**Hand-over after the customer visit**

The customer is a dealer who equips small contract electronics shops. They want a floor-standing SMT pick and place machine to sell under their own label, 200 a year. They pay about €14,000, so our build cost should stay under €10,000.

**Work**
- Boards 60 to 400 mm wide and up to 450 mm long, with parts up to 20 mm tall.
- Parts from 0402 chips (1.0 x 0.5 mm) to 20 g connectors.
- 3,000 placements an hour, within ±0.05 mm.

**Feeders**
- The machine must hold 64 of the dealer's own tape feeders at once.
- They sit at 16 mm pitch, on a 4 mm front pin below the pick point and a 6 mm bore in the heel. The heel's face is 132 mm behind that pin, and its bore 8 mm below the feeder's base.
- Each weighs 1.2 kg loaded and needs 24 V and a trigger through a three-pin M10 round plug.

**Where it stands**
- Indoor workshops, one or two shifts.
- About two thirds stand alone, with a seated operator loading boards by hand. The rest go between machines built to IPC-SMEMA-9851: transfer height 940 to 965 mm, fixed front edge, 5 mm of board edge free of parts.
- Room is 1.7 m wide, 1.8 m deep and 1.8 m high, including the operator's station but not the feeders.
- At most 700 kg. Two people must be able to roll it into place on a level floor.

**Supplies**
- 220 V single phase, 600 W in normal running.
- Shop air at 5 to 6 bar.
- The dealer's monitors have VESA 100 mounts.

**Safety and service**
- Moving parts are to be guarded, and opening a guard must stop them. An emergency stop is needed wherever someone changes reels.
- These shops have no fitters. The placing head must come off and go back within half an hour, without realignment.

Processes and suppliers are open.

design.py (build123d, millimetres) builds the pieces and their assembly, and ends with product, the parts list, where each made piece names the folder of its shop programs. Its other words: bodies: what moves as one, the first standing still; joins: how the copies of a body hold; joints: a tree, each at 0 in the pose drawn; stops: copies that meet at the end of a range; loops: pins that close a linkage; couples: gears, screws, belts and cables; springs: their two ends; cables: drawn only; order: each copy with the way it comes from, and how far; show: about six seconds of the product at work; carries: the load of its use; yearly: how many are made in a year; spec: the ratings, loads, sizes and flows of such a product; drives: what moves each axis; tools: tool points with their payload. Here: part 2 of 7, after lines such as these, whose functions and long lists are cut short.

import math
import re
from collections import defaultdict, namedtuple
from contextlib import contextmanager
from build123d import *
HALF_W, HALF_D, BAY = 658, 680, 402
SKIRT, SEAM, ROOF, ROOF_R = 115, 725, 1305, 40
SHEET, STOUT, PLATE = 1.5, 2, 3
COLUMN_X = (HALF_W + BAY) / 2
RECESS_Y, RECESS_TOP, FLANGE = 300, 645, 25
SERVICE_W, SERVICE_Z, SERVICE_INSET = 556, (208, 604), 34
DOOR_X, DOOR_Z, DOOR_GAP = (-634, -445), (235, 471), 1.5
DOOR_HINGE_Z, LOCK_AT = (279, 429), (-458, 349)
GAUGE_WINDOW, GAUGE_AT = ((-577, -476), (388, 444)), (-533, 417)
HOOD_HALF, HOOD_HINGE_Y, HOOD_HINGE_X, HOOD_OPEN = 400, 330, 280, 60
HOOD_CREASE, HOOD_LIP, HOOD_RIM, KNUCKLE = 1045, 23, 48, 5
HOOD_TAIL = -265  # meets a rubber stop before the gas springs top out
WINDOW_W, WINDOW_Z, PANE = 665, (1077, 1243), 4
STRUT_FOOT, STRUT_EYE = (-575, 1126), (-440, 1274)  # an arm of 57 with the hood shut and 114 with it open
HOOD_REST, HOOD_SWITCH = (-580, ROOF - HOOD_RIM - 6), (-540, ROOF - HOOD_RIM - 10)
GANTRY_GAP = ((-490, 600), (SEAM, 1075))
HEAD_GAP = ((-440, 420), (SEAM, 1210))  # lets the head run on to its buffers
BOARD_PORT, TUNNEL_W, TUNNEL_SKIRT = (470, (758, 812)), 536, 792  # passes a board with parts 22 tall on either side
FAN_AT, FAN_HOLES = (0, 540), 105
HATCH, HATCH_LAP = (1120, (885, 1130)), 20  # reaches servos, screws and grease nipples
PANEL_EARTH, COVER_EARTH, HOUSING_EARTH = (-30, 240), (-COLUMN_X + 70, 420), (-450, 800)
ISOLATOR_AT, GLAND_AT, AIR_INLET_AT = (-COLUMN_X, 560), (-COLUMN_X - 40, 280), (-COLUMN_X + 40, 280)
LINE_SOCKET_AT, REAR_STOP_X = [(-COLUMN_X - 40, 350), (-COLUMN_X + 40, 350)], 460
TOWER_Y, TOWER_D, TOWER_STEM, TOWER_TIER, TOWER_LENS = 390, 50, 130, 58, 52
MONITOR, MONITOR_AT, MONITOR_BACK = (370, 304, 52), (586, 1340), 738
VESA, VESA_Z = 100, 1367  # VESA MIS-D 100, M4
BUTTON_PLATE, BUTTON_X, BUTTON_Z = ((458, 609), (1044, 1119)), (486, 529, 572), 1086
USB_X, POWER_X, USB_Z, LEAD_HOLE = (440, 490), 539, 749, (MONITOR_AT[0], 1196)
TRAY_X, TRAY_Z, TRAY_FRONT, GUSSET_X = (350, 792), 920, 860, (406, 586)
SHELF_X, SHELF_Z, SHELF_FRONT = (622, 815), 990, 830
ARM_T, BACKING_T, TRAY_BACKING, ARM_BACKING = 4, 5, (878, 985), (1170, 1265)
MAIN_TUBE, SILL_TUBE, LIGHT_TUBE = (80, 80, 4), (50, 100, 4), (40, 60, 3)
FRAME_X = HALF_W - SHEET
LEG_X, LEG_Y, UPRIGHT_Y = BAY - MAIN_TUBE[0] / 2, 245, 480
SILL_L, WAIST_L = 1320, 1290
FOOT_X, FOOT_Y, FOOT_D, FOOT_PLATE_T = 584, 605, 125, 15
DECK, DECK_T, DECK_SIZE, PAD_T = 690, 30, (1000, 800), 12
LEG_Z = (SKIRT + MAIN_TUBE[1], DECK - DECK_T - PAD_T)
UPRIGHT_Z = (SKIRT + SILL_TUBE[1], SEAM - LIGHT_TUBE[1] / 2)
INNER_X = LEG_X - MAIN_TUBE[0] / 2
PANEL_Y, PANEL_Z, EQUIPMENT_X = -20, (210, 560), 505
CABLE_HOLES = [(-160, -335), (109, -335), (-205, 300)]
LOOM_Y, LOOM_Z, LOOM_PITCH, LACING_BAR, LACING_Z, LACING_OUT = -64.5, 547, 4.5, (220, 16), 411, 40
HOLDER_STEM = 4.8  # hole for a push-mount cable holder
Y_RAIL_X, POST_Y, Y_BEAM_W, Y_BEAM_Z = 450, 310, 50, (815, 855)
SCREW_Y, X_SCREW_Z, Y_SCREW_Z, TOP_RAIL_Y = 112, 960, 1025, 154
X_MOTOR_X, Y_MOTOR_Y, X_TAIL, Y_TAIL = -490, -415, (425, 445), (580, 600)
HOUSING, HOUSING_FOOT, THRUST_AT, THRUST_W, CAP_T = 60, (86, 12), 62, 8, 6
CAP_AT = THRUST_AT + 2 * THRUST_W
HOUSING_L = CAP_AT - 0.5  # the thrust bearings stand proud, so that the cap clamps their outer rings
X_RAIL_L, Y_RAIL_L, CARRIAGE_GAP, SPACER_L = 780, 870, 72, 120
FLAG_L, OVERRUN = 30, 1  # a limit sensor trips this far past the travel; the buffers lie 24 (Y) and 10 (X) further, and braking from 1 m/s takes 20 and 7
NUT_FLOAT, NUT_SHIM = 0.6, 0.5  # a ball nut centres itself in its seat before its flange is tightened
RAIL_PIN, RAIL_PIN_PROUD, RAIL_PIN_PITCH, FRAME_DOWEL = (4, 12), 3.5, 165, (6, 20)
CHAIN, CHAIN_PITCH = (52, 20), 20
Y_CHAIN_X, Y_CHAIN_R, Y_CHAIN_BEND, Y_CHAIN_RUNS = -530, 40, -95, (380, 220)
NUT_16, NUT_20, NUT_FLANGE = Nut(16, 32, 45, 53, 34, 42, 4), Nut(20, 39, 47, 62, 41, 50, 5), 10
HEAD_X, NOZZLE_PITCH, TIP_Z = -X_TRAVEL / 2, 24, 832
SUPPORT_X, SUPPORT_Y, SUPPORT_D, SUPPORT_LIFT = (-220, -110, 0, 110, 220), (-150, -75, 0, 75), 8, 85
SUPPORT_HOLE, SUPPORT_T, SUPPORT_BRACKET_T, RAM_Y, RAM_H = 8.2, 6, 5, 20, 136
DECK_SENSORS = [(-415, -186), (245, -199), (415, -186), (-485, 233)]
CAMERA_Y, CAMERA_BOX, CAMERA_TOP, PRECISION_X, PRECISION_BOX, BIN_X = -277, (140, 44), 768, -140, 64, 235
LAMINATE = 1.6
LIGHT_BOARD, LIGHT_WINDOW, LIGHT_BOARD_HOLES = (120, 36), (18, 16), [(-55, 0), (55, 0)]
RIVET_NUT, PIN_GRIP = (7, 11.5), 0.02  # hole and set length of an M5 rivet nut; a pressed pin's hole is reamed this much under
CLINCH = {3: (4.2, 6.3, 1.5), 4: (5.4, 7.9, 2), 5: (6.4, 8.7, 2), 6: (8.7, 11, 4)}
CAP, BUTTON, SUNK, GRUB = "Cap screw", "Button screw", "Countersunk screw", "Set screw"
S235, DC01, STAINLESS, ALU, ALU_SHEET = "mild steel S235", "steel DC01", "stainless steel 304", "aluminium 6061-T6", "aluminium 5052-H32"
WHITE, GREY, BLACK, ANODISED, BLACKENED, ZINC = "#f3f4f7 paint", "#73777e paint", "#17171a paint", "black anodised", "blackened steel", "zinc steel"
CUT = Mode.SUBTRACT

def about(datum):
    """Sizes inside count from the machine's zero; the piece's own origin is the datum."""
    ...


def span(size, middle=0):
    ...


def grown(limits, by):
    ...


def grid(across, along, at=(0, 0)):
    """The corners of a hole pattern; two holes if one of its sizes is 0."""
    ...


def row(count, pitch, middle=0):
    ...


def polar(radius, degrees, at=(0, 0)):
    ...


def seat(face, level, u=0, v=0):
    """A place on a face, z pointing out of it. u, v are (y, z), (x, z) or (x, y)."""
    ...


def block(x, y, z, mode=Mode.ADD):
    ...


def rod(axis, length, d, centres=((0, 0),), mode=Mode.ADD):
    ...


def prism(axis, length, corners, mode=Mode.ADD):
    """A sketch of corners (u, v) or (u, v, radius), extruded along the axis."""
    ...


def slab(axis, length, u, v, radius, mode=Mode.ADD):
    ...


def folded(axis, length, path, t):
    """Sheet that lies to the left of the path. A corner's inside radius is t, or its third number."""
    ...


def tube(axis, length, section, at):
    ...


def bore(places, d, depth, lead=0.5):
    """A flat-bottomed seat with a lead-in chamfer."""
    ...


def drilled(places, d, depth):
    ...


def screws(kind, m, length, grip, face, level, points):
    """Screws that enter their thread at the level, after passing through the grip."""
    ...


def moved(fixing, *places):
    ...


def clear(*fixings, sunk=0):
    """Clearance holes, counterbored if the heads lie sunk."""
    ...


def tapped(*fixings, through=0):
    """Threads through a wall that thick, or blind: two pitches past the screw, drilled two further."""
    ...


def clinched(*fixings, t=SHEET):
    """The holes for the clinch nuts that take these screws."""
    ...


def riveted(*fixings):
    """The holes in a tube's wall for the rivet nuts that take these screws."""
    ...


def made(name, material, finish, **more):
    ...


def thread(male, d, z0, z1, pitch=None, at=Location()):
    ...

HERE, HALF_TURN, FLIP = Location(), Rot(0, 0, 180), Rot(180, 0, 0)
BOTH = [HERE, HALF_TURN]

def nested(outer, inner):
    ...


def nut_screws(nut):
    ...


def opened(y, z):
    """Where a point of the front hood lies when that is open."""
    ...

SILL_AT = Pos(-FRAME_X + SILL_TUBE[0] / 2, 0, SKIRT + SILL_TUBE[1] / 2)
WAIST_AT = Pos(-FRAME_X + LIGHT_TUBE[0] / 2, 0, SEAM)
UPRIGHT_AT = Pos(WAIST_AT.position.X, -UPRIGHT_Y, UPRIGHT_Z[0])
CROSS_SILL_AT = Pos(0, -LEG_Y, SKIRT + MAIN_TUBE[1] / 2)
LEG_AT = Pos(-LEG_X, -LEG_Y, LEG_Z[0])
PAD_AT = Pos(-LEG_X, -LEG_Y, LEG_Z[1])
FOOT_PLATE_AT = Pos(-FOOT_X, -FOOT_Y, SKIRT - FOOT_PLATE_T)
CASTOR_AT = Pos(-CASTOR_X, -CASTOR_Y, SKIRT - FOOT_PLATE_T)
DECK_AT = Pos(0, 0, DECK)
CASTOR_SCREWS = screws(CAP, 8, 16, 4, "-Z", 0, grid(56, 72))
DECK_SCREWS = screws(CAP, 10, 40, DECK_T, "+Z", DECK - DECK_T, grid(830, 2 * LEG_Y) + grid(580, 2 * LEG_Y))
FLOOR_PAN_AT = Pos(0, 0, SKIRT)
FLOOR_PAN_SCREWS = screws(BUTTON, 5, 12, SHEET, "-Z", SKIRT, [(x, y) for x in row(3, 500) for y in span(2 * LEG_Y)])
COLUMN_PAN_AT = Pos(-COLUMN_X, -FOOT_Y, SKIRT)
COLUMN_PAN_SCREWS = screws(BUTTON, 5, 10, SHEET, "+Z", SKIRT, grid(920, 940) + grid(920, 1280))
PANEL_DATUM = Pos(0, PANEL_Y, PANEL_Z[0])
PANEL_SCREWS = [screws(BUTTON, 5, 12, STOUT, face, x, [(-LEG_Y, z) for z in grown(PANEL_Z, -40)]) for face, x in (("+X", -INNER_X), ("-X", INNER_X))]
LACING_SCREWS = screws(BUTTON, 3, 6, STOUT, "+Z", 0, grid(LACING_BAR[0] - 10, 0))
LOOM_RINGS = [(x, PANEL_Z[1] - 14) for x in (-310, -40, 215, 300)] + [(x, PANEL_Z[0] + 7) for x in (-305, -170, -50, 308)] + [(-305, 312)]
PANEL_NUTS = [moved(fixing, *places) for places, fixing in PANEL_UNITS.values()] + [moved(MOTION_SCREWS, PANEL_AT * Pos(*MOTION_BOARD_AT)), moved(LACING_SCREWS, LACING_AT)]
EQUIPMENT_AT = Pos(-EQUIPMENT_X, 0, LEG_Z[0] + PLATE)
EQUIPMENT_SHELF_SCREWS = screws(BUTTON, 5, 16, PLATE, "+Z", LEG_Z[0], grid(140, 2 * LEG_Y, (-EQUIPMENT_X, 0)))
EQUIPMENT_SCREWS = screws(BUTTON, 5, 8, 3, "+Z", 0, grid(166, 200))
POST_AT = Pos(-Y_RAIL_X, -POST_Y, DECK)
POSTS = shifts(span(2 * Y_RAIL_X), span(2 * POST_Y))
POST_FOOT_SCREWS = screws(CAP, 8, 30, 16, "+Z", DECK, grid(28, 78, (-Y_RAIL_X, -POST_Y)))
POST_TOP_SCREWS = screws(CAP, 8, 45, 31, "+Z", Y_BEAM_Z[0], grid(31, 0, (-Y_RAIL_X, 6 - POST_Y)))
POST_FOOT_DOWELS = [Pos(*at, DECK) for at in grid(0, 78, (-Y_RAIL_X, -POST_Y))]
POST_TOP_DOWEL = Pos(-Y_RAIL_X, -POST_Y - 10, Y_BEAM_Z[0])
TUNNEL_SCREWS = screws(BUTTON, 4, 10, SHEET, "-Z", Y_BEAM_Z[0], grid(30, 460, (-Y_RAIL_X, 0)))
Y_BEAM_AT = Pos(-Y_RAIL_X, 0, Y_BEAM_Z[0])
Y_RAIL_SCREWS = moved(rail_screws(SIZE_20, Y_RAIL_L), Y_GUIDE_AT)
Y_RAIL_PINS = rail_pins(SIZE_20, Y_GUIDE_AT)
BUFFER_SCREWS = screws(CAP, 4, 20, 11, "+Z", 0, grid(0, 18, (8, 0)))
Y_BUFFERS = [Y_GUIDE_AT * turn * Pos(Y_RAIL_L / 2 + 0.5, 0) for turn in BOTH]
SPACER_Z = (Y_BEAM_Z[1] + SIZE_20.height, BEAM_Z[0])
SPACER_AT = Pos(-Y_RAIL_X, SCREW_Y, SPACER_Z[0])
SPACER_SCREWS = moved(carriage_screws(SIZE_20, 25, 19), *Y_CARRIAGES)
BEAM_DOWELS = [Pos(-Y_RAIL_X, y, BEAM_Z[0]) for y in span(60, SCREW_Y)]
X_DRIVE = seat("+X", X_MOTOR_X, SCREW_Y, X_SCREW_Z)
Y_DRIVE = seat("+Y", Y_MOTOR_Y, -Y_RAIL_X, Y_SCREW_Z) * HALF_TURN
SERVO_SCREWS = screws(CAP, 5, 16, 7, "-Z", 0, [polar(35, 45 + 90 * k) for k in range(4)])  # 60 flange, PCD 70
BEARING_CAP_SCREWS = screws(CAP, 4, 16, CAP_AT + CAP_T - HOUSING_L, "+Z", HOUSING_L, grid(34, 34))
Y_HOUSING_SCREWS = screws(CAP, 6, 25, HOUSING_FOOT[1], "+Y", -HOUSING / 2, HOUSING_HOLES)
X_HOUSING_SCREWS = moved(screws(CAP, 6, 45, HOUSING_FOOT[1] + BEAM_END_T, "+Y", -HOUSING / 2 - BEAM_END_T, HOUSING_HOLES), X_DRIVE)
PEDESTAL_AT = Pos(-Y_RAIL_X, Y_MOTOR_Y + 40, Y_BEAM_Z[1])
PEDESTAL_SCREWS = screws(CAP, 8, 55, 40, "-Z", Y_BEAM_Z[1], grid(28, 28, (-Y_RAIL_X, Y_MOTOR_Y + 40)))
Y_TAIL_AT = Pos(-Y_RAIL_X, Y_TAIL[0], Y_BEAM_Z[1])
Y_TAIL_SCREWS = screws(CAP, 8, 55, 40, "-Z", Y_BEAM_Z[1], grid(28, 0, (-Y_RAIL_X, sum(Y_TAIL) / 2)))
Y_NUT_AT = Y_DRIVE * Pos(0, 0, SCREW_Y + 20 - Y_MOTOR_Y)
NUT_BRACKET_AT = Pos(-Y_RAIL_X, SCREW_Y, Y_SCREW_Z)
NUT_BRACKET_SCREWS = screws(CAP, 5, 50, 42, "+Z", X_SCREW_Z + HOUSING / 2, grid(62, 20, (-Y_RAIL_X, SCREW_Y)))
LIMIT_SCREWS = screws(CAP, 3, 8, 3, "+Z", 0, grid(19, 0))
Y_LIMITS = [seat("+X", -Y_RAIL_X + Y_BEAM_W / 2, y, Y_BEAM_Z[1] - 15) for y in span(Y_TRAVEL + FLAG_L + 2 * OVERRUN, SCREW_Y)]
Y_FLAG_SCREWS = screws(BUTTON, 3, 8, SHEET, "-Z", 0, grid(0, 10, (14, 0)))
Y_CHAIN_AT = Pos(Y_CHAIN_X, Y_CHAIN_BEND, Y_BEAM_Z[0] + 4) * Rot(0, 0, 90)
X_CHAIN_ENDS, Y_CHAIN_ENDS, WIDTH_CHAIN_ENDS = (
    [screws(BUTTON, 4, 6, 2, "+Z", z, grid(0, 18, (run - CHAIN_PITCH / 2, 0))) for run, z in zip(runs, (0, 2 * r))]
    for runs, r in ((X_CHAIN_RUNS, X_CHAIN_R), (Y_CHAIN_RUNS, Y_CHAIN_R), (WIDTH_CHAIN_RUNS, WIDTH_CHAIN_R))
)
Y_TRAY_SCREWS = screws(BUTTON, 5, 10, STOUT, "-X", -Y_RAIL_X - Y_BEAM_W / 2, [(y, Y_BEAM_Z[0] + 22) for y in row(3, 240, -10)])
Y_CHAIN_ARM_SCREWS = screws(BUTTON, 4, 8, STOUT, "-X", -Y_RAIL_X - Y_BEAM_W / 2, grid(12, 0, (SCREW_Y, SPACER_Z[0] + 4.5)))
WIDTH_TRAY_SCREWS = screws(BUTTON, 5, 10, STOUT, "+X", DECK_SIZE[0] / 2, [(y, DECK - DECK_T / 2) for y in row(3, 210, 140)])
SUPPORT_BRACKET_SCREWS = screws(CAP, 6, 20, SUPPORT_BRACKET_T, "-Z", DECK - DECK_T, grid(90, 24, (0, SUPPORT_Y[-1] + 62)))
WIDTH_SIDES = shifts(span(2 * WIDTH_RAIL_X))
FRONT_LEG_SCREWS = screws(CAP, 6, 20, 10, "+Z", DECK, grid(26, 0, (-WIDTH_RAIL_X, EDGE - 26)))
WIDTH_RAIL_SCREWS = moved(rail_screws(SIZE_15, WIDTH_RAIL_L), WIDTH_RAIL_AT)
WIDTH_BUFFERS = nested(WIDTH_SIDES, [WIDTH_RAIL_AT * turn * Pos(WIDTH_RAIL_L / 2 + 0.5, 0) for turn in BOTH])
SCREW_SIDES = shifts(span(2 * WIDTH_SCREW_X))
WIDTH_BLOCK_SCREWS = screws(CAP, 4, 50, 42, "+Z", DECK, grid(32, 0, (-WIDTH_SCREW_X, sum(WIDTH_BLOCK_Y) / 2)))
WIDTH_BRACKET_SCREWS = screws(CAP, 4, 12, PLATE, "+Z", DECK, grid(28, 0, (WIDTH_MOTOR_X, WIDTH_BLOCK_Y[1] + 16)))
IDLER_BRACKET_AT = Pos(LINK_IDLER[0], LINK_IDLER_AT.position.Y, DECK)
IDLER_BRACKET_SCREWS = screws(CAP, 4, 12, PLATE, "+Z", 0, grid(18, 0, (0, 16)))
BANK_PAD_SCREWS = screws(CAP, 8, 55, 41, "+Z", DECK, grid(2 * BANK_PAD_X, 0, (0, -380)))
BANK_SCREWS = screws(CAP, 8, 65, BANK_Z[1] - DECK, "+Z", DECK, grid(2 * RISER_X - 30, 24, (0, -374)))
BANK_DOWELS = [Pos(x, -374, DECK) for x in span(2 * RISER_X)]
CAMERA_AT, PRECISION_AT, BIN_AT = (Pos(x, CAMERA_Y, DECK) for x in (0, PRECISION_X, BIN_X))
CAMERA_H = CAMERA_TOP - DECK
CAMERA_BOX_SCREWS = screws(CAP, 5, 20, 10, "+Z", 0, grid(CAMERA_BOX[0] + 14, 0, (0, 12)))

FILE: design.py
LIGHT_SCREWS = screws(BUTTON, 3, 12, PANE + SHEET, "+Z", CAMERA_H, grid(CAMERA_BOX[0] - 10, 20))
LIGHT_BOARD_SCREWS = screws(BUTTON, 3, 6, LAMINATE, "+Z", 0, LIGHT_BOARD_HOLES)
LIGHT_BOARD_AT = Pos(0, 0, CAMERA_H - 6)
PRECISION_BOX_SCREWS = screws(CAP, 5, 20, 10, "+Z", 0, grid(PRECISION_BOX + 14, 0))
PRECISION_CAMERA_SCREWS = screws(CAP, 3, 6, 2.5, "-Z", 0, grid(20, 20))
RING_LIGHT_SCREWS = screws(CAP, 3, 12, 6, "+Z", CAMERA_H, grid(54, 54))
BIN_SCREWS = screws(BUTTON, 4, 10, 3, "+Z", 0, grid(40, 0))

# Covers
LEFT_COLUMN_AT, RIGHT_COLUMN_AT = Pos(-COLUMN_X, -HALF_D, SKIRT), Pos(COLUMN_X, -HALF_D, SKIRT)
HANDS = {-1: ("-X", "+X"), 1: ("+X", "-X")}
COLUMN_HOLES = [(-UPRIGHT_Y - 15, 300), (-UPRIGHT_Y - 15, 610), (-620, SKIRT + 50), (-620, SEAM - 15)]
COLUMN_SCREWS = {s: screws(BUTTON, 5, 12, SHEET, out, s * FRAME_X, COLUMN_HOLES) for s, (out, _) in HANDS.items()}
RETURN_SCREWS = {s: screws(BUTTON, 5, 12, SHEET, out, s * BAY, [(-LEG_Y, 280), (-LEG_Y, 540)]) for s, (out, _) in HANDS.items()}
WALL_SCREWS = {s: screws(CAP, 5, 10, SHEET, inward, s * BAY, [(-RECESS_Y - 14, 150), (-RECESS_Y - 14, 610)]) for s, (_, inward) in HANDS.items()}
SEAM_SCREWS = {s: screws(BUTTON, 5, 10, SHEET, "+Z", SEAM, grid(160, 0, (s * COLUMN_X, 15 - HALF_D))) for s in HANDS}
SIDE_PANEL_AT, UPPER_SIDE_AT, INNER_CHEEK_AT = Pos(-HALF_W, 0, SKIRT), Pos(-HALF_W, 0, SEAM), Pos(-BAY, 0, SEAM)
SIDE_PANEL_SCREWS = screws(BUTTON, 5, 12, SHEET, "-X", -FRAME_X, grid(2 * UPRIGHT_Y - 30, (300, 610)) + grid(400, (SKIRT + 50, SEAM - 15)))
UPPER_SIDE_SCREWS = screws(BUTTON, 5, 12, SHEET, "-X", -FRAME_X, [(y, SEAM + 15) for y in (-620, -200, 200, 620)])
HATCH_SCREWS = screws(BUTTON, 5, 6, SHEET, "-X", -HALF_W, [(y, z) for y in row(3, 540) for z in grown(HATCH[1], HATCH_LAP / 2)])
FAN_PLACE = seat("+X", -FRAME_X, *FAN_AT)
FAN_SCREWS = screws(BUTTON, 4, 10, SHEET, "-Z", 0, grid(FAN_HOLES, FAN_HOLES))
WALL_AT, SERVICE_AT = Pos(0, -RECESS_Y, SKIRT), Pos(0, -RECESS_Y, SERVICE_Z[0])
SERVICE_SCREWS = screws(BUTTON, 6, 10, STOUT, "-Y", -RECESS_Y, grid(SERVICE_W - 2 * SERVICE_INSET, grown(SERVICE_Z, -SERVICE_INSET)))
ROOF_AT = Pos(0, 0, ROOF)
ROOF_SCREWS = screws(BUTTON, 5, 10, SHEET, "+X", -BAY, [(y, ROOF - 16) for y in row(3, 260)])
HOOD_AT = Pos(0, -HOOD_HINGE_Y, ROOF)
CHEEK_STUDS = [STRUT_FOOT, HOOD_REST, opened(HOOD_TAIL - 12, HOOD_REST[1])]
HOOD_END_AT = Pos(-HOOD_HALF, -HOOD_HINGE_Y, ROOF)
HOOD_HINGES = [Pos(x, -HOOD_HINGE_Y, ROOF) for x in span(2 * HOOD_HINGE_X)]
ROOF_LEAF_SCREWS, HOOD_LEAF_SCREWS = (screws(BUTTON, 5, 10, 3, "+Z", 0, grid(36, 0, (0, y))) for y in (19, -19))
WINDOW_AT = Pos(0, SHEET - HALF_D, sum(WINDOW_Z) / 2)
STRIP_Z = grown(WINDOW_Z, 9)
WINDOW_STUDS = [(x, z) for z in STRIP_Z for x in row(3, 300)]
HOOD_SWITCHES = [seat("+X", -BAY, -s * HOOD_SWITCH[0], HOOD_SWITCH[1]) for s in HANDS]
ISOLATOR_PLACE, GLAND_PLACE, AIR_INLET_PLACE = (HALF_TURN * seat("-Y", -HALF_D, *at) for at in (ISOLATOR_AT, GLAND_AT, AIR_INLET_AT))
LINE_SOCKETS = [HALF_TURN * seat("-Y", -HALF_D, *at) for at in LINE_SOCKET_AT]
HOOD_SWITCH_SCREWS = screws(BUTTON, 4, 16, 11, "+Z", 0, grid(22, 0))
HOOD_MAGNETS = [seat("+X", PLATE - HOOD_HALF, -s * HOOD_SWITCH[0], HOOD_SWITCH[1] + 17) for s in HANDS]
HOOD_MAGNET_SCREWS = screws(BUTTON, 3, 12, 9, "+Z", 0, grid(22, 0))
DOOR_AT = Pos(DOOR_X[0] - DOOR_GAP / 2, -HALF_D, DOOR_Z[0])
DOOR_HINGES = [seat("-Y", -HALF_D, DOOR_X[0] - DOOR_GAP / 2, z) for z in DOOR_HINGE_Z]
JAMB_SCREWS, DOOR_SCREWS = (screws(BUTTON, 3, 5, SHEET, "-Z", 0, grid(0, 36, (x, 0))) for x in (-4.2, 4.2))
LOCK_PLACE = seat("-Y", -HALF_D, *LOCK_AT)
LOCK_SCREW = screws(BUTTON, 4, 6, 0, "-Z", -12.1, [(0, 0)])
REGULATOR_AT = seat("-Y", -600, *GAUGE_AT)
REGULATOR_SCREWS = screws(BUTTON, 5, 8, 3, "+Z", 0, grid(56, 0, (0, 28)))
AIR_BRACKET_AT = Pos(LIGHT_TUBE[0] - FRAME_X, -UPRIGHT_Y, GAUGE_AT[1])
AIR_BRACKET_SCREWS = screws(BUTTON, 5, 16, PLATE, "+X", LIGHT_TUBE[0] - FRAME_X, grid(0, 60, (-UPRIGHT_Y, GAUGE_AT[1])))

# Console
TOWER_AT = Pos(-COLUMN_X, TOWER_Y, ROOF)
TOWER_SCREWS = screws(BUTTON, 4, 10, 4, "+Z", 0, [polar(27, 90 + 120 * k) for k in range(3)])
# The leads of tower and hood switches follow the walls, outside the gantry's sweep
TOWER_CLIPS = [at * Rot(0, 0, 90) for at in (*(seat("-Y", HALF_D - SHEET, -COLUMN_X, z) for z in row(3, 200, 1000)), seat("-Z", ROOF - SHEET, -COLUMN_X, 530))]
HOOD_SWITCH_CLIPS = [seat("+X", -FRAME_X, *at) * Rot(0, 0, 90) for at in grid(1200, (850, 1180))]
MONITOR_PLACE = seat("-Y", -MONITOR_BACK, *MONITOR_AT)
VESA_SCREWS = screws(BUTTON, 4, 10, ARM_T, "-Z", 0, grid(VESA, VESA, (0, VESA_Z - MONITOR_AT[1])))
MONITOR_ARM_AT = Pos(MONITOR_AT[0], -HALF_D, 1225)
MONITOR_ARM_SCREWS = screws(BUTTON, 5, 12, ARM_T + SHEET, "-Y", SHEET - HALF_D, grid(90, 26, (MONITOR_AT[0], 1222)))
TRAY_AT, SHELF_AT = Pos(TRAY_X[0], -HALF_D, TRAY_Z), Pos(SHELF_X[0], -HALF_D, SHELF_Z)
SHELF_WEB_AT = Pos(TRAY_X[1], -HALF_D, TRAY_Z)
TRAY_SCREWS = screws(BUTTON, 5, 10, PLATE + SHEET, "-Y", SHEET - HALF_D, [(x, TRAY_Z - 26) for x in (420, 535, 640)])
SHELF_SCREWS = screws(BUTTON, 5, 10, PLATE + SHEET, "-Y", SHEET - HALF_D, [(SHELF_X[0] + 10, SHELF_Z - 19)] + [(x, TRAY_Z + 9) for x in row(5, 56, COLUMN_X)])
USB_PLACES = [seat("+Y", SHEET - HALF_D, x, USB_Z) for x in USB_X]
USB_SCREWS = screws(BUTTON, 3, 6, SHEET, "-Z", 0, grid(30, 0))
BUTTON_PLACES = [seat("-Y", -HALF_D - SHEET, x, BUTTON_Z) for x in BUTTON_X]
REAR_STOP_PLACE = seat("+Y", HALF_D, REAR_STOP_X, BUTTON_Z)
POWER_PLACE = seat("-Y", -HALF_D, POWER_X, USB_Z)
KEYBOARD_AT, MOUSE_AT = Pos(sum(TRAY_X) / 2 - PLATE, 78 - TRAY_FRONT, TRAY_Z), Pos(714, -760, SHELF_Z)
BUTTON_PLATE_AT = Pos(BUTTON_X[1], -HALF_D, BUTTON_Z)
BUTTON_PLATE_SCREWS = screws(BUTTON, 3, 6, SHEET, "-Y", -HALF_D, grid(*(grown(limits, -7) for limits in BUTTON_PLATE)))
FERRITE_AT = Pos(509, -752, 1163) * Rot(0, -66.5, 0)


# ---------------------------------------------------------------- Stand


@made("Side sill", S235, WHITE)
def make_side_sill():
    with BuildPart() as piece, about(SILL_AT):
        tube("Y", SILL_L, SILL_TUBE, (SILL_AT.position.X, SILL_AT.position.Z))
        riveted(COLUMN_SCREWS[-1], moved(COLUMN_SCREWS[1], HALF_TURN), SIDE_PANEL_SCREWS)
    return piece.part


@made("Waist rail", S235, WHITE)
def make_waist_rail():
    with BuildPart() as piece, about(WAIST_AT):
        tube("Y", WAIST_L, LIGHT_TUBE, (WAIST_AT.position.X, SEAM))
        riveted(COLUMN_SCREWS[-1], moved(COLUMN_SCREWS[1], HALF_TURN), SIDE_PANEL_SCREWS, UPPER_SIDE_SCREWS)
    return piece.part


@made("Upright", S235, WHITE)
def make_upright():
    with BuildPart() as piece, about(UPRIGHT_AT):
        tube("Z", UPRIGHT_Z, LIGHT_TUBE, (UPRIGHT_AT.position.X, -UPRIGHT_Y))
        riveted(COLUMN_SCREWS[-1], SIDE_PANEL_SCREWS, AIR_BRACKET_SCREWS)
    return piece.part


@made("Cross sill", S235, WHITE)
def make_cross_sill():
    with BuildPart() as piece, about(CROSS_SILL_AT):
        tube("X", 2 * (FRAME_X - SILL_TUBE[0]), MAIN_TUBE, (-LEG_Y, CROSS_SILL_AT.position.Z))
        riveted(moved(EQUIPMENT_SHELF_SCREWS, *BOTH), FLOOR_PAN_SCREWS)
    return piece.part


@made("Stand leg", S235, WHITE)
def make_stand_leg():
    with BuildPart() as piece, about(LEG_AT):
        tube("Z", LEG_Z, MAIN_TUBE, (-LEG_X, -LEG_Y))
        riveted(RETURN_SCREWS[-1], PANEL_SCREWS[0])
    return piece.part


def top_rail(length):
    with BuildPart() as piece:
        tube("X", length, MAIN_TUBE, (0, 0))
        rod("Z", (-MAIN_TUBE[1], 0), 5.5, mode=CUT)  # vent for welding
    return piece.part


@made("Top cross rail", S235, WHITE)
def make_top_cross_rail():
    return top_rail(2 * INNER_X)


@made("Top side rail", S235, WHITE)
def make_top_side_rail():
    return top_rail(2 * LEG_Y - MAIN_TUBE[0])


@made("Deck pad", S235, WHITE)
def make_deck_pad():
    with BuildPart() as piece, about(PAD_AT):
        slab("Z", (LEG_Z[1], LEG_Z[1] + PAD_T), span(164, 9 - LEG_X), span(96, -LEG_Y), 8)
        tapped(DECK_SCREWS, through=PAD_T)
    return piece.part


@made("Foot plate", S235, WHITE, threads=[thread(False, 30, 0, FOOT_PLATE_T, 2)])
def make_foot_plate():
    with BuildPart() as piece, about(FOOT_PLATE_AT):
        slab("Z", (SKIRT - FOOT_PLATE_T, SKIRT), (-645, -435), (-665, -435), 10)
        rod("Z", (0, SKIRT), 30, [(-FOOT_X, -FOOT_Y)], CUT)  # M30 x 2
        tapped(moved(CASTOR_SCREWS, CASTOR_AT), COLUMN_PAN_SCREWS, through=FOOT_PLATE_T)
    return piece.part


@made("Deck", S235, BLACKENED)
def make_deck():
    with BuildPart() as piece, about(DECK_AT):
        slab("Z", (DECK - DECK_T, DECK), *DECK_SIZE, 20)
        rod("Z", (0, DECK), 24, [(PRECISION_X, CAMERA_Y), *CABLE_HOLES], CUT)
        rod("Z", (0, DECK), 14, [(x, CAMERA_Y) for x in row(4, NOZZLE_PITCH)], CUT)
        rod("Z", (0, DECK), 12, DECK_SENSORS, CUT)  # M12 x 1
        rod("Z", (0, DECK), SUPPORT_HOLE, [(x, y) for x in SUPPORT_X for y in SUPPORT_Y], CUT)
        drilled(nested(POSTS, POST_FOOT_DOWELS) + nested(BOTH, BANK_DOWELS), FRAME_DOWEL[0] - PIN_GRIP, 12)
        clear(DECK_SCREWS)
        tapped(SUPPORT_BRACKET_SCREWS, WIDTH_TRAY_SCREWS)
        tapped(moved(POST_FOOT_SCREWS, *POSTS), moved(BANK_SCREWS, *BOTH), moved(BANK_PAD_SCREWS, *BOTH))
        tapped(moved(FRONT_LEG_SCREWS, *WIDTH_SIDES), moved(WIDTH_RAIL_SCREWS, *WIDTH_SIDES), moved(WIDTH_BLOCK_SCREWS, *SCREW_SIDES))
        tapped(WIDTH_BRACKET_SCREWS, moved(IDLER_BRACKET_SCREWS, IDLER_BRACKET_AT), moved(BUFFER_SCREWS, *WIDTH_BUFFERS))
        tapped(moved(CAMERA_BOX_SCREWS, CAMERA_AT), moved(PRECISION_BOX_SCREWS, PRECISION_AT), moved(BIN_SCREWS, BIN_AT))
    return piece.part


@made("Floor pan", DC01, WHITE)
def make_floor_pan():
    with BuildPart() as piece, about(FLOOR_PAN_AT):
        slab("Z", (SKIRT - SHEET, SKIRT), 2 * (FRAME_X - SILL_TUBE[0]), 2 * (RECESS_Y - 3), 4)
        clear(FLOOR_PAN_SCREWS)
    return piece.part


@made("Column pan", DC01, WHITE)
def make_column_pan():
    skin = (SKIRT, SKIRT + SHEET)
    with BuildPart() as piece, about(COLUMN_PAN_AT):  # closes a corner column from below
        slab("Z", skin, (SILL_TUBE[0] + 6 - FRAME_X, -BAY - 3), (3 - HALF_D, 10 - RECESS_Y), 4)
        slab("Z", skin, (-HALF_W, 18 - FOOT_X), span(36, -FOOT_Y), 16, CUT)
        clear(COLUMN_PAN_SCREWS)
    return piece.part


@made("Electrical panel", DC01, ZINC)
def make_electrical_panel():
    back, front = PANEL_Y + STOUT, -LEG_Y - 20
    with BuildPart() as piece, about(PANEL_DATUM):
        folded("Z", PANEL_Z, [(INNER_X, front), (INNER_X, back), (-INNER_X, back), (-INNER_X, front)], STOUT)
        slab("X", 2 * INNER_X, (-190, -50), grown(PANEL_Z, -30), 20, CUT)  # way for cables and cooling air
        slab("X", 2 * INNER_X, (-110, -54), (LOOM_Z - 5, DECK), 5, CUT)
        rod("Y", (PANEL_Y, back), HOLDER_STEM, LOOM_RINGS, CUT)
        clear(*PANEL_SCREWS)
        clinched(*PANEL_NUTS, t=STOUT)
        rod("Y", (PANEL_Y, back), 5, [PANEL_EARTH], CUT)
    return piece.part


@made("Lacing bar", DC01, ZINC)
def make_lacing_bar():
    with BuildPart() as piece:  # the motion board's leads are tied to it, so that none hangs on its plug
        slab("Z", (0, STOUT), *LACING_BAR, 3)
        rod("Z", (0, STOUT), 6, [(x, 0) for x in row(15, 13)], CUT)
        clear(LACING_SCREWS)
    return piece.part


@made("Equipment shelf", DC01, ZINC)
def make_equipment_shelf():
    with BuildPart() as piece:
        slab("Z", (-PLATE, 0), 190, 2 * LEG_Y + 50, 6)
        clinched(EQUIPMENT_SCREWS, t=PLATE)
        with about(EQUIPMENT_AT):
            clear(EQUIPMENT_SHELF_SCREWS)
    return piece.part


@made("Air bracket", DC01, BLACK)
def make_air_bracket():
    x, y = AIR_BRACKET_AT.position.X, REGULATOR_AT.position.Y
    with BuildPart() as piece, about(AIR_BRACKET_AT):
        folded("Z", span(110, GAUGE_AT[1] - 8), [(x, 20 - UPRIGHT_Y), (x, y), (GAUGE_AT[0] + 70, y)], PLATE)
        clear(AIR_BRACKET_SCREWS)
        clinched(moved(REGULATOR_SCREWS, REGULATOR_AT), t=PLATE)
    return piece.part


# ---------------------------------------------------------------- Covers


def lower_column(s):
    """The corner cover on the left (s = -1) or right: outer return, face, inner return and a flange on top."""
    path = [(s * HALF_W, -UPRIGHT_Y - 0.5), (s * HALF_W, -HALF_D), (s * BAY, -HALF_D), (s * BAY, 15 - LEG_Y)]
    folded("Z", (SKIRT, SEAM - 1), path[::-s], SHEET)
    block(2 * HALF_W, (-HALF_D, 4 - HALF_D), (SEAM - 4, SEAM), CUT)
    folded("X", (s * (BAY + 4), s * (HALF_W - 4)), [(FLANGE - HALF_D, SEAM), (-HALF_D, SEAM), (-HALF_D, SEAM - 10)], SHEET)
    block(span(10, s * BAY), (-DECK_SIZE[1] / 2 - 4, 0), (RECESS_TOP, SEAM), CUT)
    block(span(10, s * BAY), (-LEG_Y - 48, 0), (SKIRT, LEG_Z[0] + 8), CUT)
    clear(COLUMN_SCREWS[s], RETURN_SCREWS[s])
    clinched(WALL_SCREWS[s], SEAM_SCREWS[s])


FACE = (-HALF_D, SHEET - HALF_D)


@made("Door column", DC01, WHITE)
def make_door_column():
    with BuildPart() as piece, about(LEFT_COLUMN_AT):
        lower_column(-1)
        slab("Y", FACE, grown(DOOR_X, DOOR_GAP), grown(DOOR_Z, DOOR_GAP), 10 + DOOR_GAP, CUT)
        clear(moved(JAMB_SCREWS, *DOOR_HINGES))
    return piece.part


@made("Plain column", DC01, WHITE)
def make_plain_column():
    with BuildPart() as piece, about(RIGHT_COLUMN_AT):
        lower_column(1)
    return piece.part


@made("Supply column", DC01, WHITE)
def make_supply_column():
    with BuildPart() as piece, about(LEFT_COLUMN_AT):
        lower_column(-1)
        rod("Y", FACE, 22.4, [ISOLATOR_AT], CUT)  # isolator, mains, air and line sockets at the back
        rod("Y", FACE, 16.4, [GLAND_AT, AIR_INLET_AT, *LINE_SOCKET_AT], CUT)
        rod("Y", FACE, 5, [COVER_EARTH], CUT)
    return piece.part


@made("Side panel", DC01, WHITE)
def make_side_panel():
    skin = (-HALF_W, -FRAME_X)
    with BuildPart() as piece, about(SIDE_PANEL_AT):
        slab("X", skin, 2 * UPRIGHT_Y - 1, (SKIRT, SEAM - 1), 2)
        grille = [polar(13 * ring, 60 * k / ring, FAN_AT) for ring in (2, 3, 4) for k in range(6 * ring)]
        rod("X", skin, 9, grille, CUT)  # fan grille and inlet slots
        with Locations(*(Pos(0, y, 0) for middle in span(560) for y in row(8, 16, middle))):
            slab("X", skin, 6, (260, 360), 2.5, CUT)
        clear(SIDE_PANEL_SCREWS, moved(FAN_SCREWS, FAN_PLACE))
    return piece.part


@made("Recess wall", DC01, WHITE)
def make_recess_wall():
    back, lip = SHEET - RECESS_Y, -RECESS_Y - FLANGE
    x, (low, high), ear = SERVICE_W / 2 - 12, grown(SERVICE_Z, -12), 64
    half = [(x - ear, low, 5), (x, low + ear, 5), (x, high - ear, 5), (x - ear, high, 5)]
    with BuildPart() as piece, about(WALL_AT):
        folded("Z", (SKIRT, RECESS_TOP), [(BAY, lip), (BAY, back), (-BAY, back), (-BAY, lip)], SHEET)
        prism("Y", (-RECESS_Y, back), half + [(-u, v, r) for u, v, r in half[::-1]], CUT)
        clear(*WALL_SCREWS.values())
        clinched(SERVICE_SCREWS)
    return piece.part


@made("Service panel", DC01, WHITE)
def make_service_panel():
    with BuildPart() as piece, about(SERVICE_AT):
        slab("Y", (-RECESS_Y - STOUT, -RECESS_Y), SERVICE_W, SERVICE_Z, 3)
        clear(SERVICE_SCREWS)
    return piece.part


@made("Gauge door", DC01, WHITE)
def make_gauge_door():
    with BuildPart() as piece, about(DOOR_AT):
        slab("Y", FACE, DOOR_X, DOOR_Z, 10)
        slab("Y", FACE, *GAUGE_WINDOW, 8, CUT)
        rod("Y", FACE, 12.3, [LOCK_AT], CUT)
        clear(moved(DOOR_SCREWS, *DOOR_HINGES))
    return piece.part


@made("Door stop", DC01, WHITE)
def make_door_stop():
    with BuildPart() as piece:
        slab("Y", (0, SHEET), (-7, 17), 80, 2)
    return piece.part


@made("Gauge pane", "acrylic", "clear")
def make_gauge_pane():
    with BuildPart() as piece:
        slab("Y", (0, 2), *(high - low + 20 for low, high in GAUGE_WINDOW), 6)
    return piece.part


UPPER_OUTLINE = [(-HALF_D, SEAM), (HALF_D, SEAM), (HALF_D, ROOF, ROOF_R), (-HALF_D, ROOF, ROOF_R)]


@made("Upper side", DC01, WHITE)
def make_upper_side():
    with BuildPart() as piece, about(UPPER_SIDE_AT):
        prism("X", (-HALF_W, -FRAME_X), UPPER_OUTLINE)
        slab("X", (-HALF_W, -FRAME_X), *BOARD_PORT, 10, CUT)
        slab("X", (-HALF_W, -FRAME_X), *HATCH, 20, CUT)
        rod("X", (-HALF_W, -FRAME_X), 5, [HOUSING_EARTH], CUT)
        clear(UPPER_SIDE_SCREWS)
        clinched(HATCH_SCREWS)
    return piece.part


@made("Port tunnel", DC01, BLACK)
def make_port_tunnel():
    y, top = TUNNEL_W / 2, Y_BEAM_Z[0]
    with BuildPart() as piece, about(Y_BEAM_AT):  # roofs the conveyor from the board port to the Y beam, and keeps hands from servo and chain
        folded("X", (2 - FRAME_X, Y_BEAM_W / 2 - Y_RAIL_X), [(y, TUNNEL_SKIRT), (y, top), (-y, top), (-y, TUNNEL_SKIRT)], SHEET)
        clear(TUNNEL_SCREWS)
    return piece.part


@made("Side hatch", DC01, WHITE)
def make_side_hatch():
    with BuildPart() as piece, about(UPPER_SIDE_AT):
        slab("X", (-HALF_W - SHEET, -HALF_W), HATCH[0] + 2 * HATCH_LAP, grown(HATCH[1], HATCH_LAP), 10)
        clear(HATCH_SCREWS)
    return piece.part


@made("Inner cheek", DC01, WHITE)
def make_inner_cheek():
    skin = (-BAY - SHEET, -BAY)
    with BuildPart() as piece, about(INNER_CHEEK_AT):
        prism("X", skin, UPPER_OUTLINE)
        slab("X", skin, GANTRY_GAP[0], (SKIRT, GANTRY_GAP[1][1]), 20, CUT)
        slab("X", skin, *HEAD_GAP, 20, CUT)
        clinched(ROOF_SCREWS)
        rod("X", skin, CLINCH[5][0], [(s * y, z) for y, z in CHEEK_STUDS for s in HANDS], CUT)
        rod("X", skin, CLINCH[4][0], [(s * y, z) for y, z in grid(22, 0, HOOD_SWITCH) for s in HANDS], CUT)
        rod("X", skin, 6, [(s * HOOD_SWITCH[0], HOOD_SWITCH[1]) for s in HANDS], CUT)
    return piece.part


def upper_band(s):
    """Front, roof and back of an upper housing in one strip."""
    r = ROOF_R - SHEET
    path = [(HALF_D - FLANGE, SEAM), (HALF_D, SEAM), (HALF_D, ROOF, r), (-HALF_D, ROOF, r), (-HALF_D, SEAM), (FLANGE - HALF_D, SEAM)]
    folded("X", (s * (BAY + SHEET), s * FRAME_X), path, SHEET)
    clear(SEAM_SCREWS[s], moved(SEAM_SCREWS[-s], HALF_TURN))


@made("Tower band", DC01, WHITE)
def make_tower_band():
    with BuildPart() as piece, about(Pos(-COLUMN_X, 0, SEAM)):
        upper_band(-1)
        rod("Z", (ROOF - SHEET, ROOF), 16, [(-COLUMN_X, TOWER_Y)], CUT)
        clinched(moved(TOWER_SCREWS, TOWER_AT))
    return piece.part


@made("Console band", DC01, WHITE)
def make_console_band():
    with BuildPart() as piece, about(Pos(COLUMN_X, 0, SEAM)):
        upper_band(1)
        rod("Y", FACE, 22.4, [(x, BUTTON_Z) for x in BUTTON_X], CUT)  # IEC 60947-5-1, 22 mm
        rod("Y", FACE, 12.3, [(POWER_X, USB_Z)], CUT)
        rod("Y", (HALF_D - SHEET, HALF_D), 22.4, [(REAR_STOP_X, BUTTON_Z)], CUT)  # stop button of the rear bank
        rod("Y", FACE, 28, [LEAD_HOLE], CUT)
        with Locations(*USB_PLACES):
            slab("Z", (-SHEET, 0), 15, 8, 1, CUT)
        clear(moved(USB_SCREWS, *USB_PLACES))
        clear(MONITOR_ARM_SCREWS, TRAY_SCREWS, SHELF_SCREWS)
        clinched(BUTTON_PLATE_SCREWS)
    return piece.part


@made("Roof", DC01, WHITE)
def make_roof():
    y, low = HOOD_HINGE_Y - 2, ROOF - FLANGE
    with BuildPart() as piece, about(ROOF_AT):
        folded("Y", 2 * y - 8, [(BAY, low), (BAY, ROOF), (-BAY, ROOF), (-BAY, low)], SHEET)
        folded("X", 2 * BAY - 8, [(y, low), (y, ROOF), (-y, ROOF), (-y, low)], SHEET)
        clear(moved(ROOF_SCREWS, *BOTH))
        clinched(moved(ROOF_LEAF_SCREWS, *nested(BOTH, HOOD_HINGES)))
    return piece.part


@made("Hood skin", DC01, GREY)
def make_hood_skin():
    path = [(-HOOD_HINGE_Y - 2, ROOF), (-HALF_D, ROOF, ROOF_R - SHEET), (-HALF_D, HOOD_CREASE), (HOOD_LIP - HALF_D, HOOD_CREASE - HOOD_LIP)]
    with BuildPart() as piece, about(HOOD_AT):
        folded("X", 2 * (HOOD_HALF - PLATE), path + [(HOOD_RIM - HALF_D - 4, HOOD_CREASE - HOOD_LIP)], SHEET)
        slab("Y", FACE, WINDOW_W, WINDOW_Z, 22, CUT)
        rod("Y", FACE, 3, WINDOW_STUDS, CUT)
        clinched(moved(HOOD_LEAF_SCREWS, *HOOD_HINGES))
    return piece.part


@made("Hood end", DC01, GREY)
def make_hood_end():
    back, inner, low = -HOOD_HINGE_Y - 2, HOOD_RIM - HALF_D - 4, HOOD_CREASE - HOOD_LIP
    outline = [(back, ROOF), (-HALF_D, ROOF, ROOF_R), (-HALF_D, HOOD_CREASE, 3), (HOOD_LIP - HALF_D, low, 3), (inner, low)]
    with BuildPart() as piece, about(HOOD_END_AT):
        prism("X", (-HOOD_HALF, PLATE - HOOD_HALF), outline + [(inner, ROOF - HOOD_RIM, 10), (HOOD_TAIL, ROOF - HOOD_RIM, 4), (HOOD_TAIL, ROOF - FLANGE - 6, 4), (back, ROOF - FLANGE - 6, 3)])
        rod("X", 2 * HOOD_HALF, 5, [STRUT_EYE], CUT)
        tapped(moved(HOOD_MAGNET_SCREWS, HOOD_MAGNETS[0]), through=PLATE)
    return piece.part


@made("Hood window", "acrylic", "#08080a plastic")
def make_hood_window():
    pane = (FACE[1], FACE[1] + PANE)
    with BuildPart() as piece, about(WINDOW_AT):
        slab("Y", pane, WINDOW_W + 30, grown(WINDOW_Z, 18), 5)
        rod("Y", pane, 4.5, WINDOW_STUDS, CUT)
    return piece.part


@made("Window strip", DC01, BLACK)
def make_window_strip():
    with BuildPart() as piece:
        slab("Y", (0, SHEET), WINDOW_W, 16, 2)
        rod("Y", (0, SHEET), 4.5, sorted({(x, 0) for x, _ in WINDOW_STUDS}), CUT)
    return piece.part


# ---------------------------------------------------------------- Console


@made("Button plate", DC01, GREY)
def make_button_plate():
    with BuildPart() as piece, about(BUTTON_PLATE_AT):
        slab("Y", (-HALF_D - SHEET, -HALF_D), *BUTTON_PLATE, 5)
        rod("Y", (-HALF_D - SHEET, -HALF_D), 22.4, [(x, BUTTON_Z) for x in BUTTON_X], CUT)
        clear(BUTTON_PLATE_SCREWS)
    return piece.part


def backing(height, *fixings):
    """A plate behind the console's face, which carries its loads to the housing's corners."""
    slab("Y", (FACE[1], FACE[1] + BACKING_T), (BAY + SHEET + 0.5, FRAME_X - 0.5), height, 3)
    tapped(*fixings, through=BACKING_T)


@made("Tray backing", S235, WHITE)
def make_tray_backing():
    with BuildPart() as piece, about(Pos(COLUMN_X, FACE[1], TRAY_BACKING[0])):
        backing(TRAY_BACKING, TRAY_SCREWS, SHELF_SCREWS)
    return piece.part


@made("Arm backing", S235, WHITE)
def make_arm_backing():
    with BuildPart() as piece, about(Pos(COLUMN_X, FACE[1], ARM_BACKING[0])):
        backing(ARM_BACKING, MONITOR_ARM_SCREWS)
        rod("Y", (-HALF_D, 0), 44, [LEAD_HOLE], CUT)
    return piece.part


@made("Monitor arm", S235, BLACK)
def make_monitor_arm():
    path = [(-HALF_D, 1196), (-HALF_D, 1262), (ARM_T - MONITOR_BACK, 1262), (ARM_T - MONITOR_BACK, VESA_Z + 62)]
    with BuildPart() as piece, about(MONITOR_ARM_AT):
        folded("X", span(VESA + 24, MONITOR_AT[0]), path, ARM_T)
        rod("Y", (-HALF_D - ARM_T, -HALF_D), 44, [LEAD_HOLE], CUT)
        clear(MONITOR_ARM_SCREWS, moved(VESA_SCREWS, MONITOR_PLACE))
    return piece.part


@made("Keyboard tray", S235, WHITE)
def make_keyboard_tray():
    low, back = TRAY_Z - 36, (-HALF_D - PLATE, -HALF_D)
    with BuildPart() as piece, about(TRAY_AT):
        folded("X", TRAY_X, [(-HALF_D, low), (-HALF_D, TRAY_Z), (PLATE - TRAY_FRONT, TRAY_Z), (PLATE - TRAY_FRONT, TRAY_Z + 12)], PLATE)
        for end, root in zip(TRAY_X, (BAY, HALF_W)):
            prism("Y", back, [(root, low), (end, low), (end, TRAY_Z - 13)], CUT)
        clear(TRAY_SCREWS)
    return piece.part


@made("Tray gusset", S235, WHITE)
def make_tray_gusset():
    with BuildPart() as piece:
        prism("X", (0, PLATE), [(-4, 0), (-160, 0), (-160, -5), (0, -42), (0, -4)])
    return piece.part


@made("Shelf web", S235, WHITE)
def make_shelf_web():
    back, front, (low, high) = -HALF_D - PLATE, 8 - SHELF_FRONT, (TRAY_Z, SHELF_Z - PLATE)
    with BuildPart() as piece, about(SHELF_WEB_AT):
        outline = [(back, low + 4), (back, high - 4), (back - 4, high), (front, high), (front + 20, (low + high) / 2, 40), (front, low), (back - 4, low)]
        prism("X", (TRAY_X[1] - PLATE, TRAY_X[1]), outline)
    return piece.part


@made("Mouse shelf", S235, WHITE)
def make_mouse_shelf():
    foot = TRAY_Z - 0.8  # stands on the tray's bend
    with BuildPart() as piece, about(SHELF_AT):
        folded("X", SHELF_X, [(-HALF_D, foot), (-HALF_D, SHELF_Z), (PLATE - SHELF_FRONT, SHELF_Z), (PLATE - SHELF_FRONT, SHELF_Z + 12)], PLATE)
        block((BAY, SHELF_X[1]), (-HALF_D - PLATE, -HALF_D), (foot, TRAY_Z + 18))  # holds the tray's upper edge, behind the keyboard
        clear(SHELF_SCREWS)
    return piece.part


# ---------------------------------------------------------------- Y axis


@made("Post", S235, BLACKENED)
def make_post():
    h, foot = Y_BEAM_Z[0] - DECK, POST_FOOT_SCREWS.grip
    with BuildPart() as piece:
        prism("X", Y_BEAM_W, [(-50, 0), (50, 0), (50, foot), (22, foot, 9), (22, h), (-22, h), (-22, foot, 9), (-50, foot)])
        with about(POST_AT):
            clear(POST_FOOT_SCREWS)
            tapped(POST_TOP_SCREWS)
            bore(nested(POST_FOOT_DOWELS, [FLIP]), FRAME_DOWEL[0], foot, 0.3)
            drilled([POST_TOP_DOWEL], FRAME_DOWEL[0] - PIN_GRIP, 12)
    return piece.part


def y_beam(length):
    block(span(Y_BEAM_W, -Y_RAIL_X), length, Y_BEAM_Z)
    clear(moved(POST_TOP_SCREWS, *POSTS[:2]), sunk=10)
    drilled(nested(POSTS[:2], [POST_TOP_DOWEL * FLIP]), FRAME_DOWEL[0], 12)
    tapped(Y_RAIL_SCREWS, moved(BUFFER_SCREWS, *Y_BUFFERS), TUNNEL_SCREWS)

@made("Y drive beam", S235, BLACKENED)
def make_y_drive_beam():
    with BuildPart() as piece, about(Y_BEAM_AT):
        y_beam((Y_MOTOR_Y + 15, Y_TAIL[1]))
        clear(PEDESTAL_SCREWS, Y_TAIL_SCREWS)
        drilled(Y_RAIL_PINS, RAIL_PIN[0] - PIN_GRIP, 10)
        tapped(Y_TRAY_SCREWS, moved(LIMIT_SCREWS, *Y_LIMITS))
    return piece.part


@made("Y guide beam", S235, BLACKENED)
def make_y_guide_beam():
    with BuildPart() as piece, about(Y_BEAM_AT):
        y_beam(span(Y_RAIL_L + 42, SCREW_Y))
    return piece.part


@made("Y pedestal", ALU, ANODISED)
def make_y_pedestal():
    h, stem, top = Y_SCREW_Z - HOUSING / 2 - Y_BEAM_Z[1], Y_BEAM_W / 2, HOUSING_FOOT[0] / 2
    with BuildPart() as piece:
        prism("Y", 50, [(-stem, 0), (stem, 0), (stem, h - 50, 12), (top, h - 25), (top, h), (-top, h), (-top, h - 25), (-stem, h - 50, 12)])
        with about(PEDESTAL_AT):
            tapped(PEDESTAL_SCREWS, moved(Y_HOUSING_SCREWS, Y_DRIVE))
    return piece.part


@made("Drive housing", ALU, ANODISED)
def make_drive_housing():
    with BuildPart() as piece:  # carries servo, coupling and thrust bearings of either axis
        block(HOUSING, HOUSING, (0, HOUSING_L))
        block(HOUSING_FOOT[0], (-HOUSING / 2, HOUSING_FOOT[1] - HOUSING / 2), (0, HOUSING_L))
        bore([seat("-Z", 0)], 50, 4)
        rod("Z", (0, THRUST_AT - 4), 36, mode=CUT)  # room for a socket on the locknut
        rod("Z", (0, HOUSING_L), 24, mode=CUT)
        bore([seat("+Z", HOUSING_L)], 28, HOUSING_L - THRUST_AT)
        slab("X", HOUSING, 20, (16, 48), 6, CUT)  # reaches the coupling's screws
        clear(Y_HOUSING_SCREWS)
        tapped(SERVO_SCREWS, BEARING_CAP_SCREWS, moved(NUT_BRACKET_SCREWS, X_DRIVE.inverse()))
    return piece.part


@made("Bearing cap", ALU, ANODISED)
def make_bearing_cap():
    with BuildPart() as piece:
        slab("Z", (0, CAP_T), 46, 46, 5)
        bore([seat("+Z", CAP_T)], 23, CAP_T)
        clear(moved(BEARING_CAP_SCREWS, Pos(0, 0, -CAP_AT)))
    return piece.part


@made("Y tail support", ALU, ANODISED)
def make_y_tail_support():
    (left, right), top = span(Y_BEAM_W, -Y_RAIL_X), Y_SCREW_Z + 24
    with BuildPart() as piece, about(Y_TAIL_AT):
        prism("Y", Y_TAIL, [(left, Y_BEAM_Z[1]), (right, Y_BEAM_Z[1]), (right, top, 10), (left, top, 10)])
        bore([seat("-Y", Y_TAIL[0], -Y_RAIL_X, Y_SCREW_Z)], 26, Y_TAIL[1] - Y_TAIL[0])
        tapped(Y_TAIL_SCREWS)
    return piece.part


@made("Y nut bracket", ALU, ANODISED)
def make_y_nut_bracket():
    with BuildPart() as piece, about(NUT_BRACKET_AT):
        block(span(76, -Y_RAIL_X), span(40, SCREW_Y), (X_SCREW_Z + HOUSING / 2 + NUT_SHIM, Y_SCREW_Z + 25))
        bore([Y_NUT_AT], NUT_20.d + NUT_FLOAT, 40)
        clear(NUT_BRACKET_SCREWS, sunk=20)
        tapped(moved(nut_screws(NUT_20), Y_NUT_AT))
    return piece.part


@made("Nut shim", STAINLESS, STAINLESS)
def make_nut_shim():
    low = X_SCREW_Z + HOUSING / 2
    with BuildPart() as piece, about(NUT_BRACKET_AT):  # changed for a thicker or thinner one if the nut's float is not enough
        slab("Z", (low, low + NUT_SHIM), span(76, -Y_RAIL_X), span(40, SCREW_Y), 2)
        clear(NUT_BRACKET_SCREWS)
    return piece.part


@made("Beam spacer", ALU, ANODISED)
def make_beam_spacer():
    with BuildPart() as piece, about(SPACER_AT):
        slab("Z", SPACER_Z, span(Y_BEAM_W, -Y_RAIL_X), span(SPACER_L, SCREW_Y), 2)
        clear(SPACER_SCREWS, sunk=10)
        tapped(X_HOUSING_SCREWS, through=SPACER_Z[1] - SPACER_Z[0])
        tapped(Y_CHAIN_ARM_SCREWS)
        bore(BEAM_DOWELS, 5 - PIN_GRIP, SPACER_Z[1] - SPACER_Z[0], 0.3)
    return piece.part


def flag(drop):
    with BuildPart() as piece:
        folded("Y", FLAG_L, [(20, 0), (-SHEET / 2, 0), (-SHEET / 2, -drop)], SHEET)
        clear(Y_FLAG_SCREWS)
    return piece.part


@made("Y flag", DC01, BLACK)
def make_y_flag():
    return flag(60)


@made("Y chain tray", DC01, BLACK)
def make_y_chain_tray():
    wall, rim, floor = -Y_RAIL_X - Y_BEAM_W / 2, Y_CHAIN_X - CHAIN[0] / 2 - 7, Y_CHAIN_AT.position.Z - STOUT
    with BuildPart() as piece, about(Y_BEAM_AT):
        folded("Y", (-440, Y_CHAIN_BEND + Y_CHAIN_RUNS[0]), [(rim, floor + 20), (rim, floor), (wall, floor), (wall, floor + 30)], STOUT)
        clear(Y_TRAY_SCREWS)
        clinched(moved(Y_CHAIN_ENDS[0], Y_CHAIN_AT), t=STOUT)
    return piece.part


@made("Y chain arm", DC01, BLACK)
def make_y_chain_arm():
    wall, top = -Y_RAIL_X - Y_BEAM_W / 2, Y_CHAIN_AT.position.Z + 2 * Y_CHAIN_R
    with BuildPart() as piece, about(SPACER_AT):
        folded("Y", span(44, SCREW_Y), [(wall, top - 22), (wall, top), (Y_CHAIN_X - 20, top)], STOUT)
        clear(Y_CHAIN_ARM_SCREWS)
        clinched(moved(Y_CHAIN_ENDS[1], Y_CHAIN_AT), t=STOUT)
    return piece.part
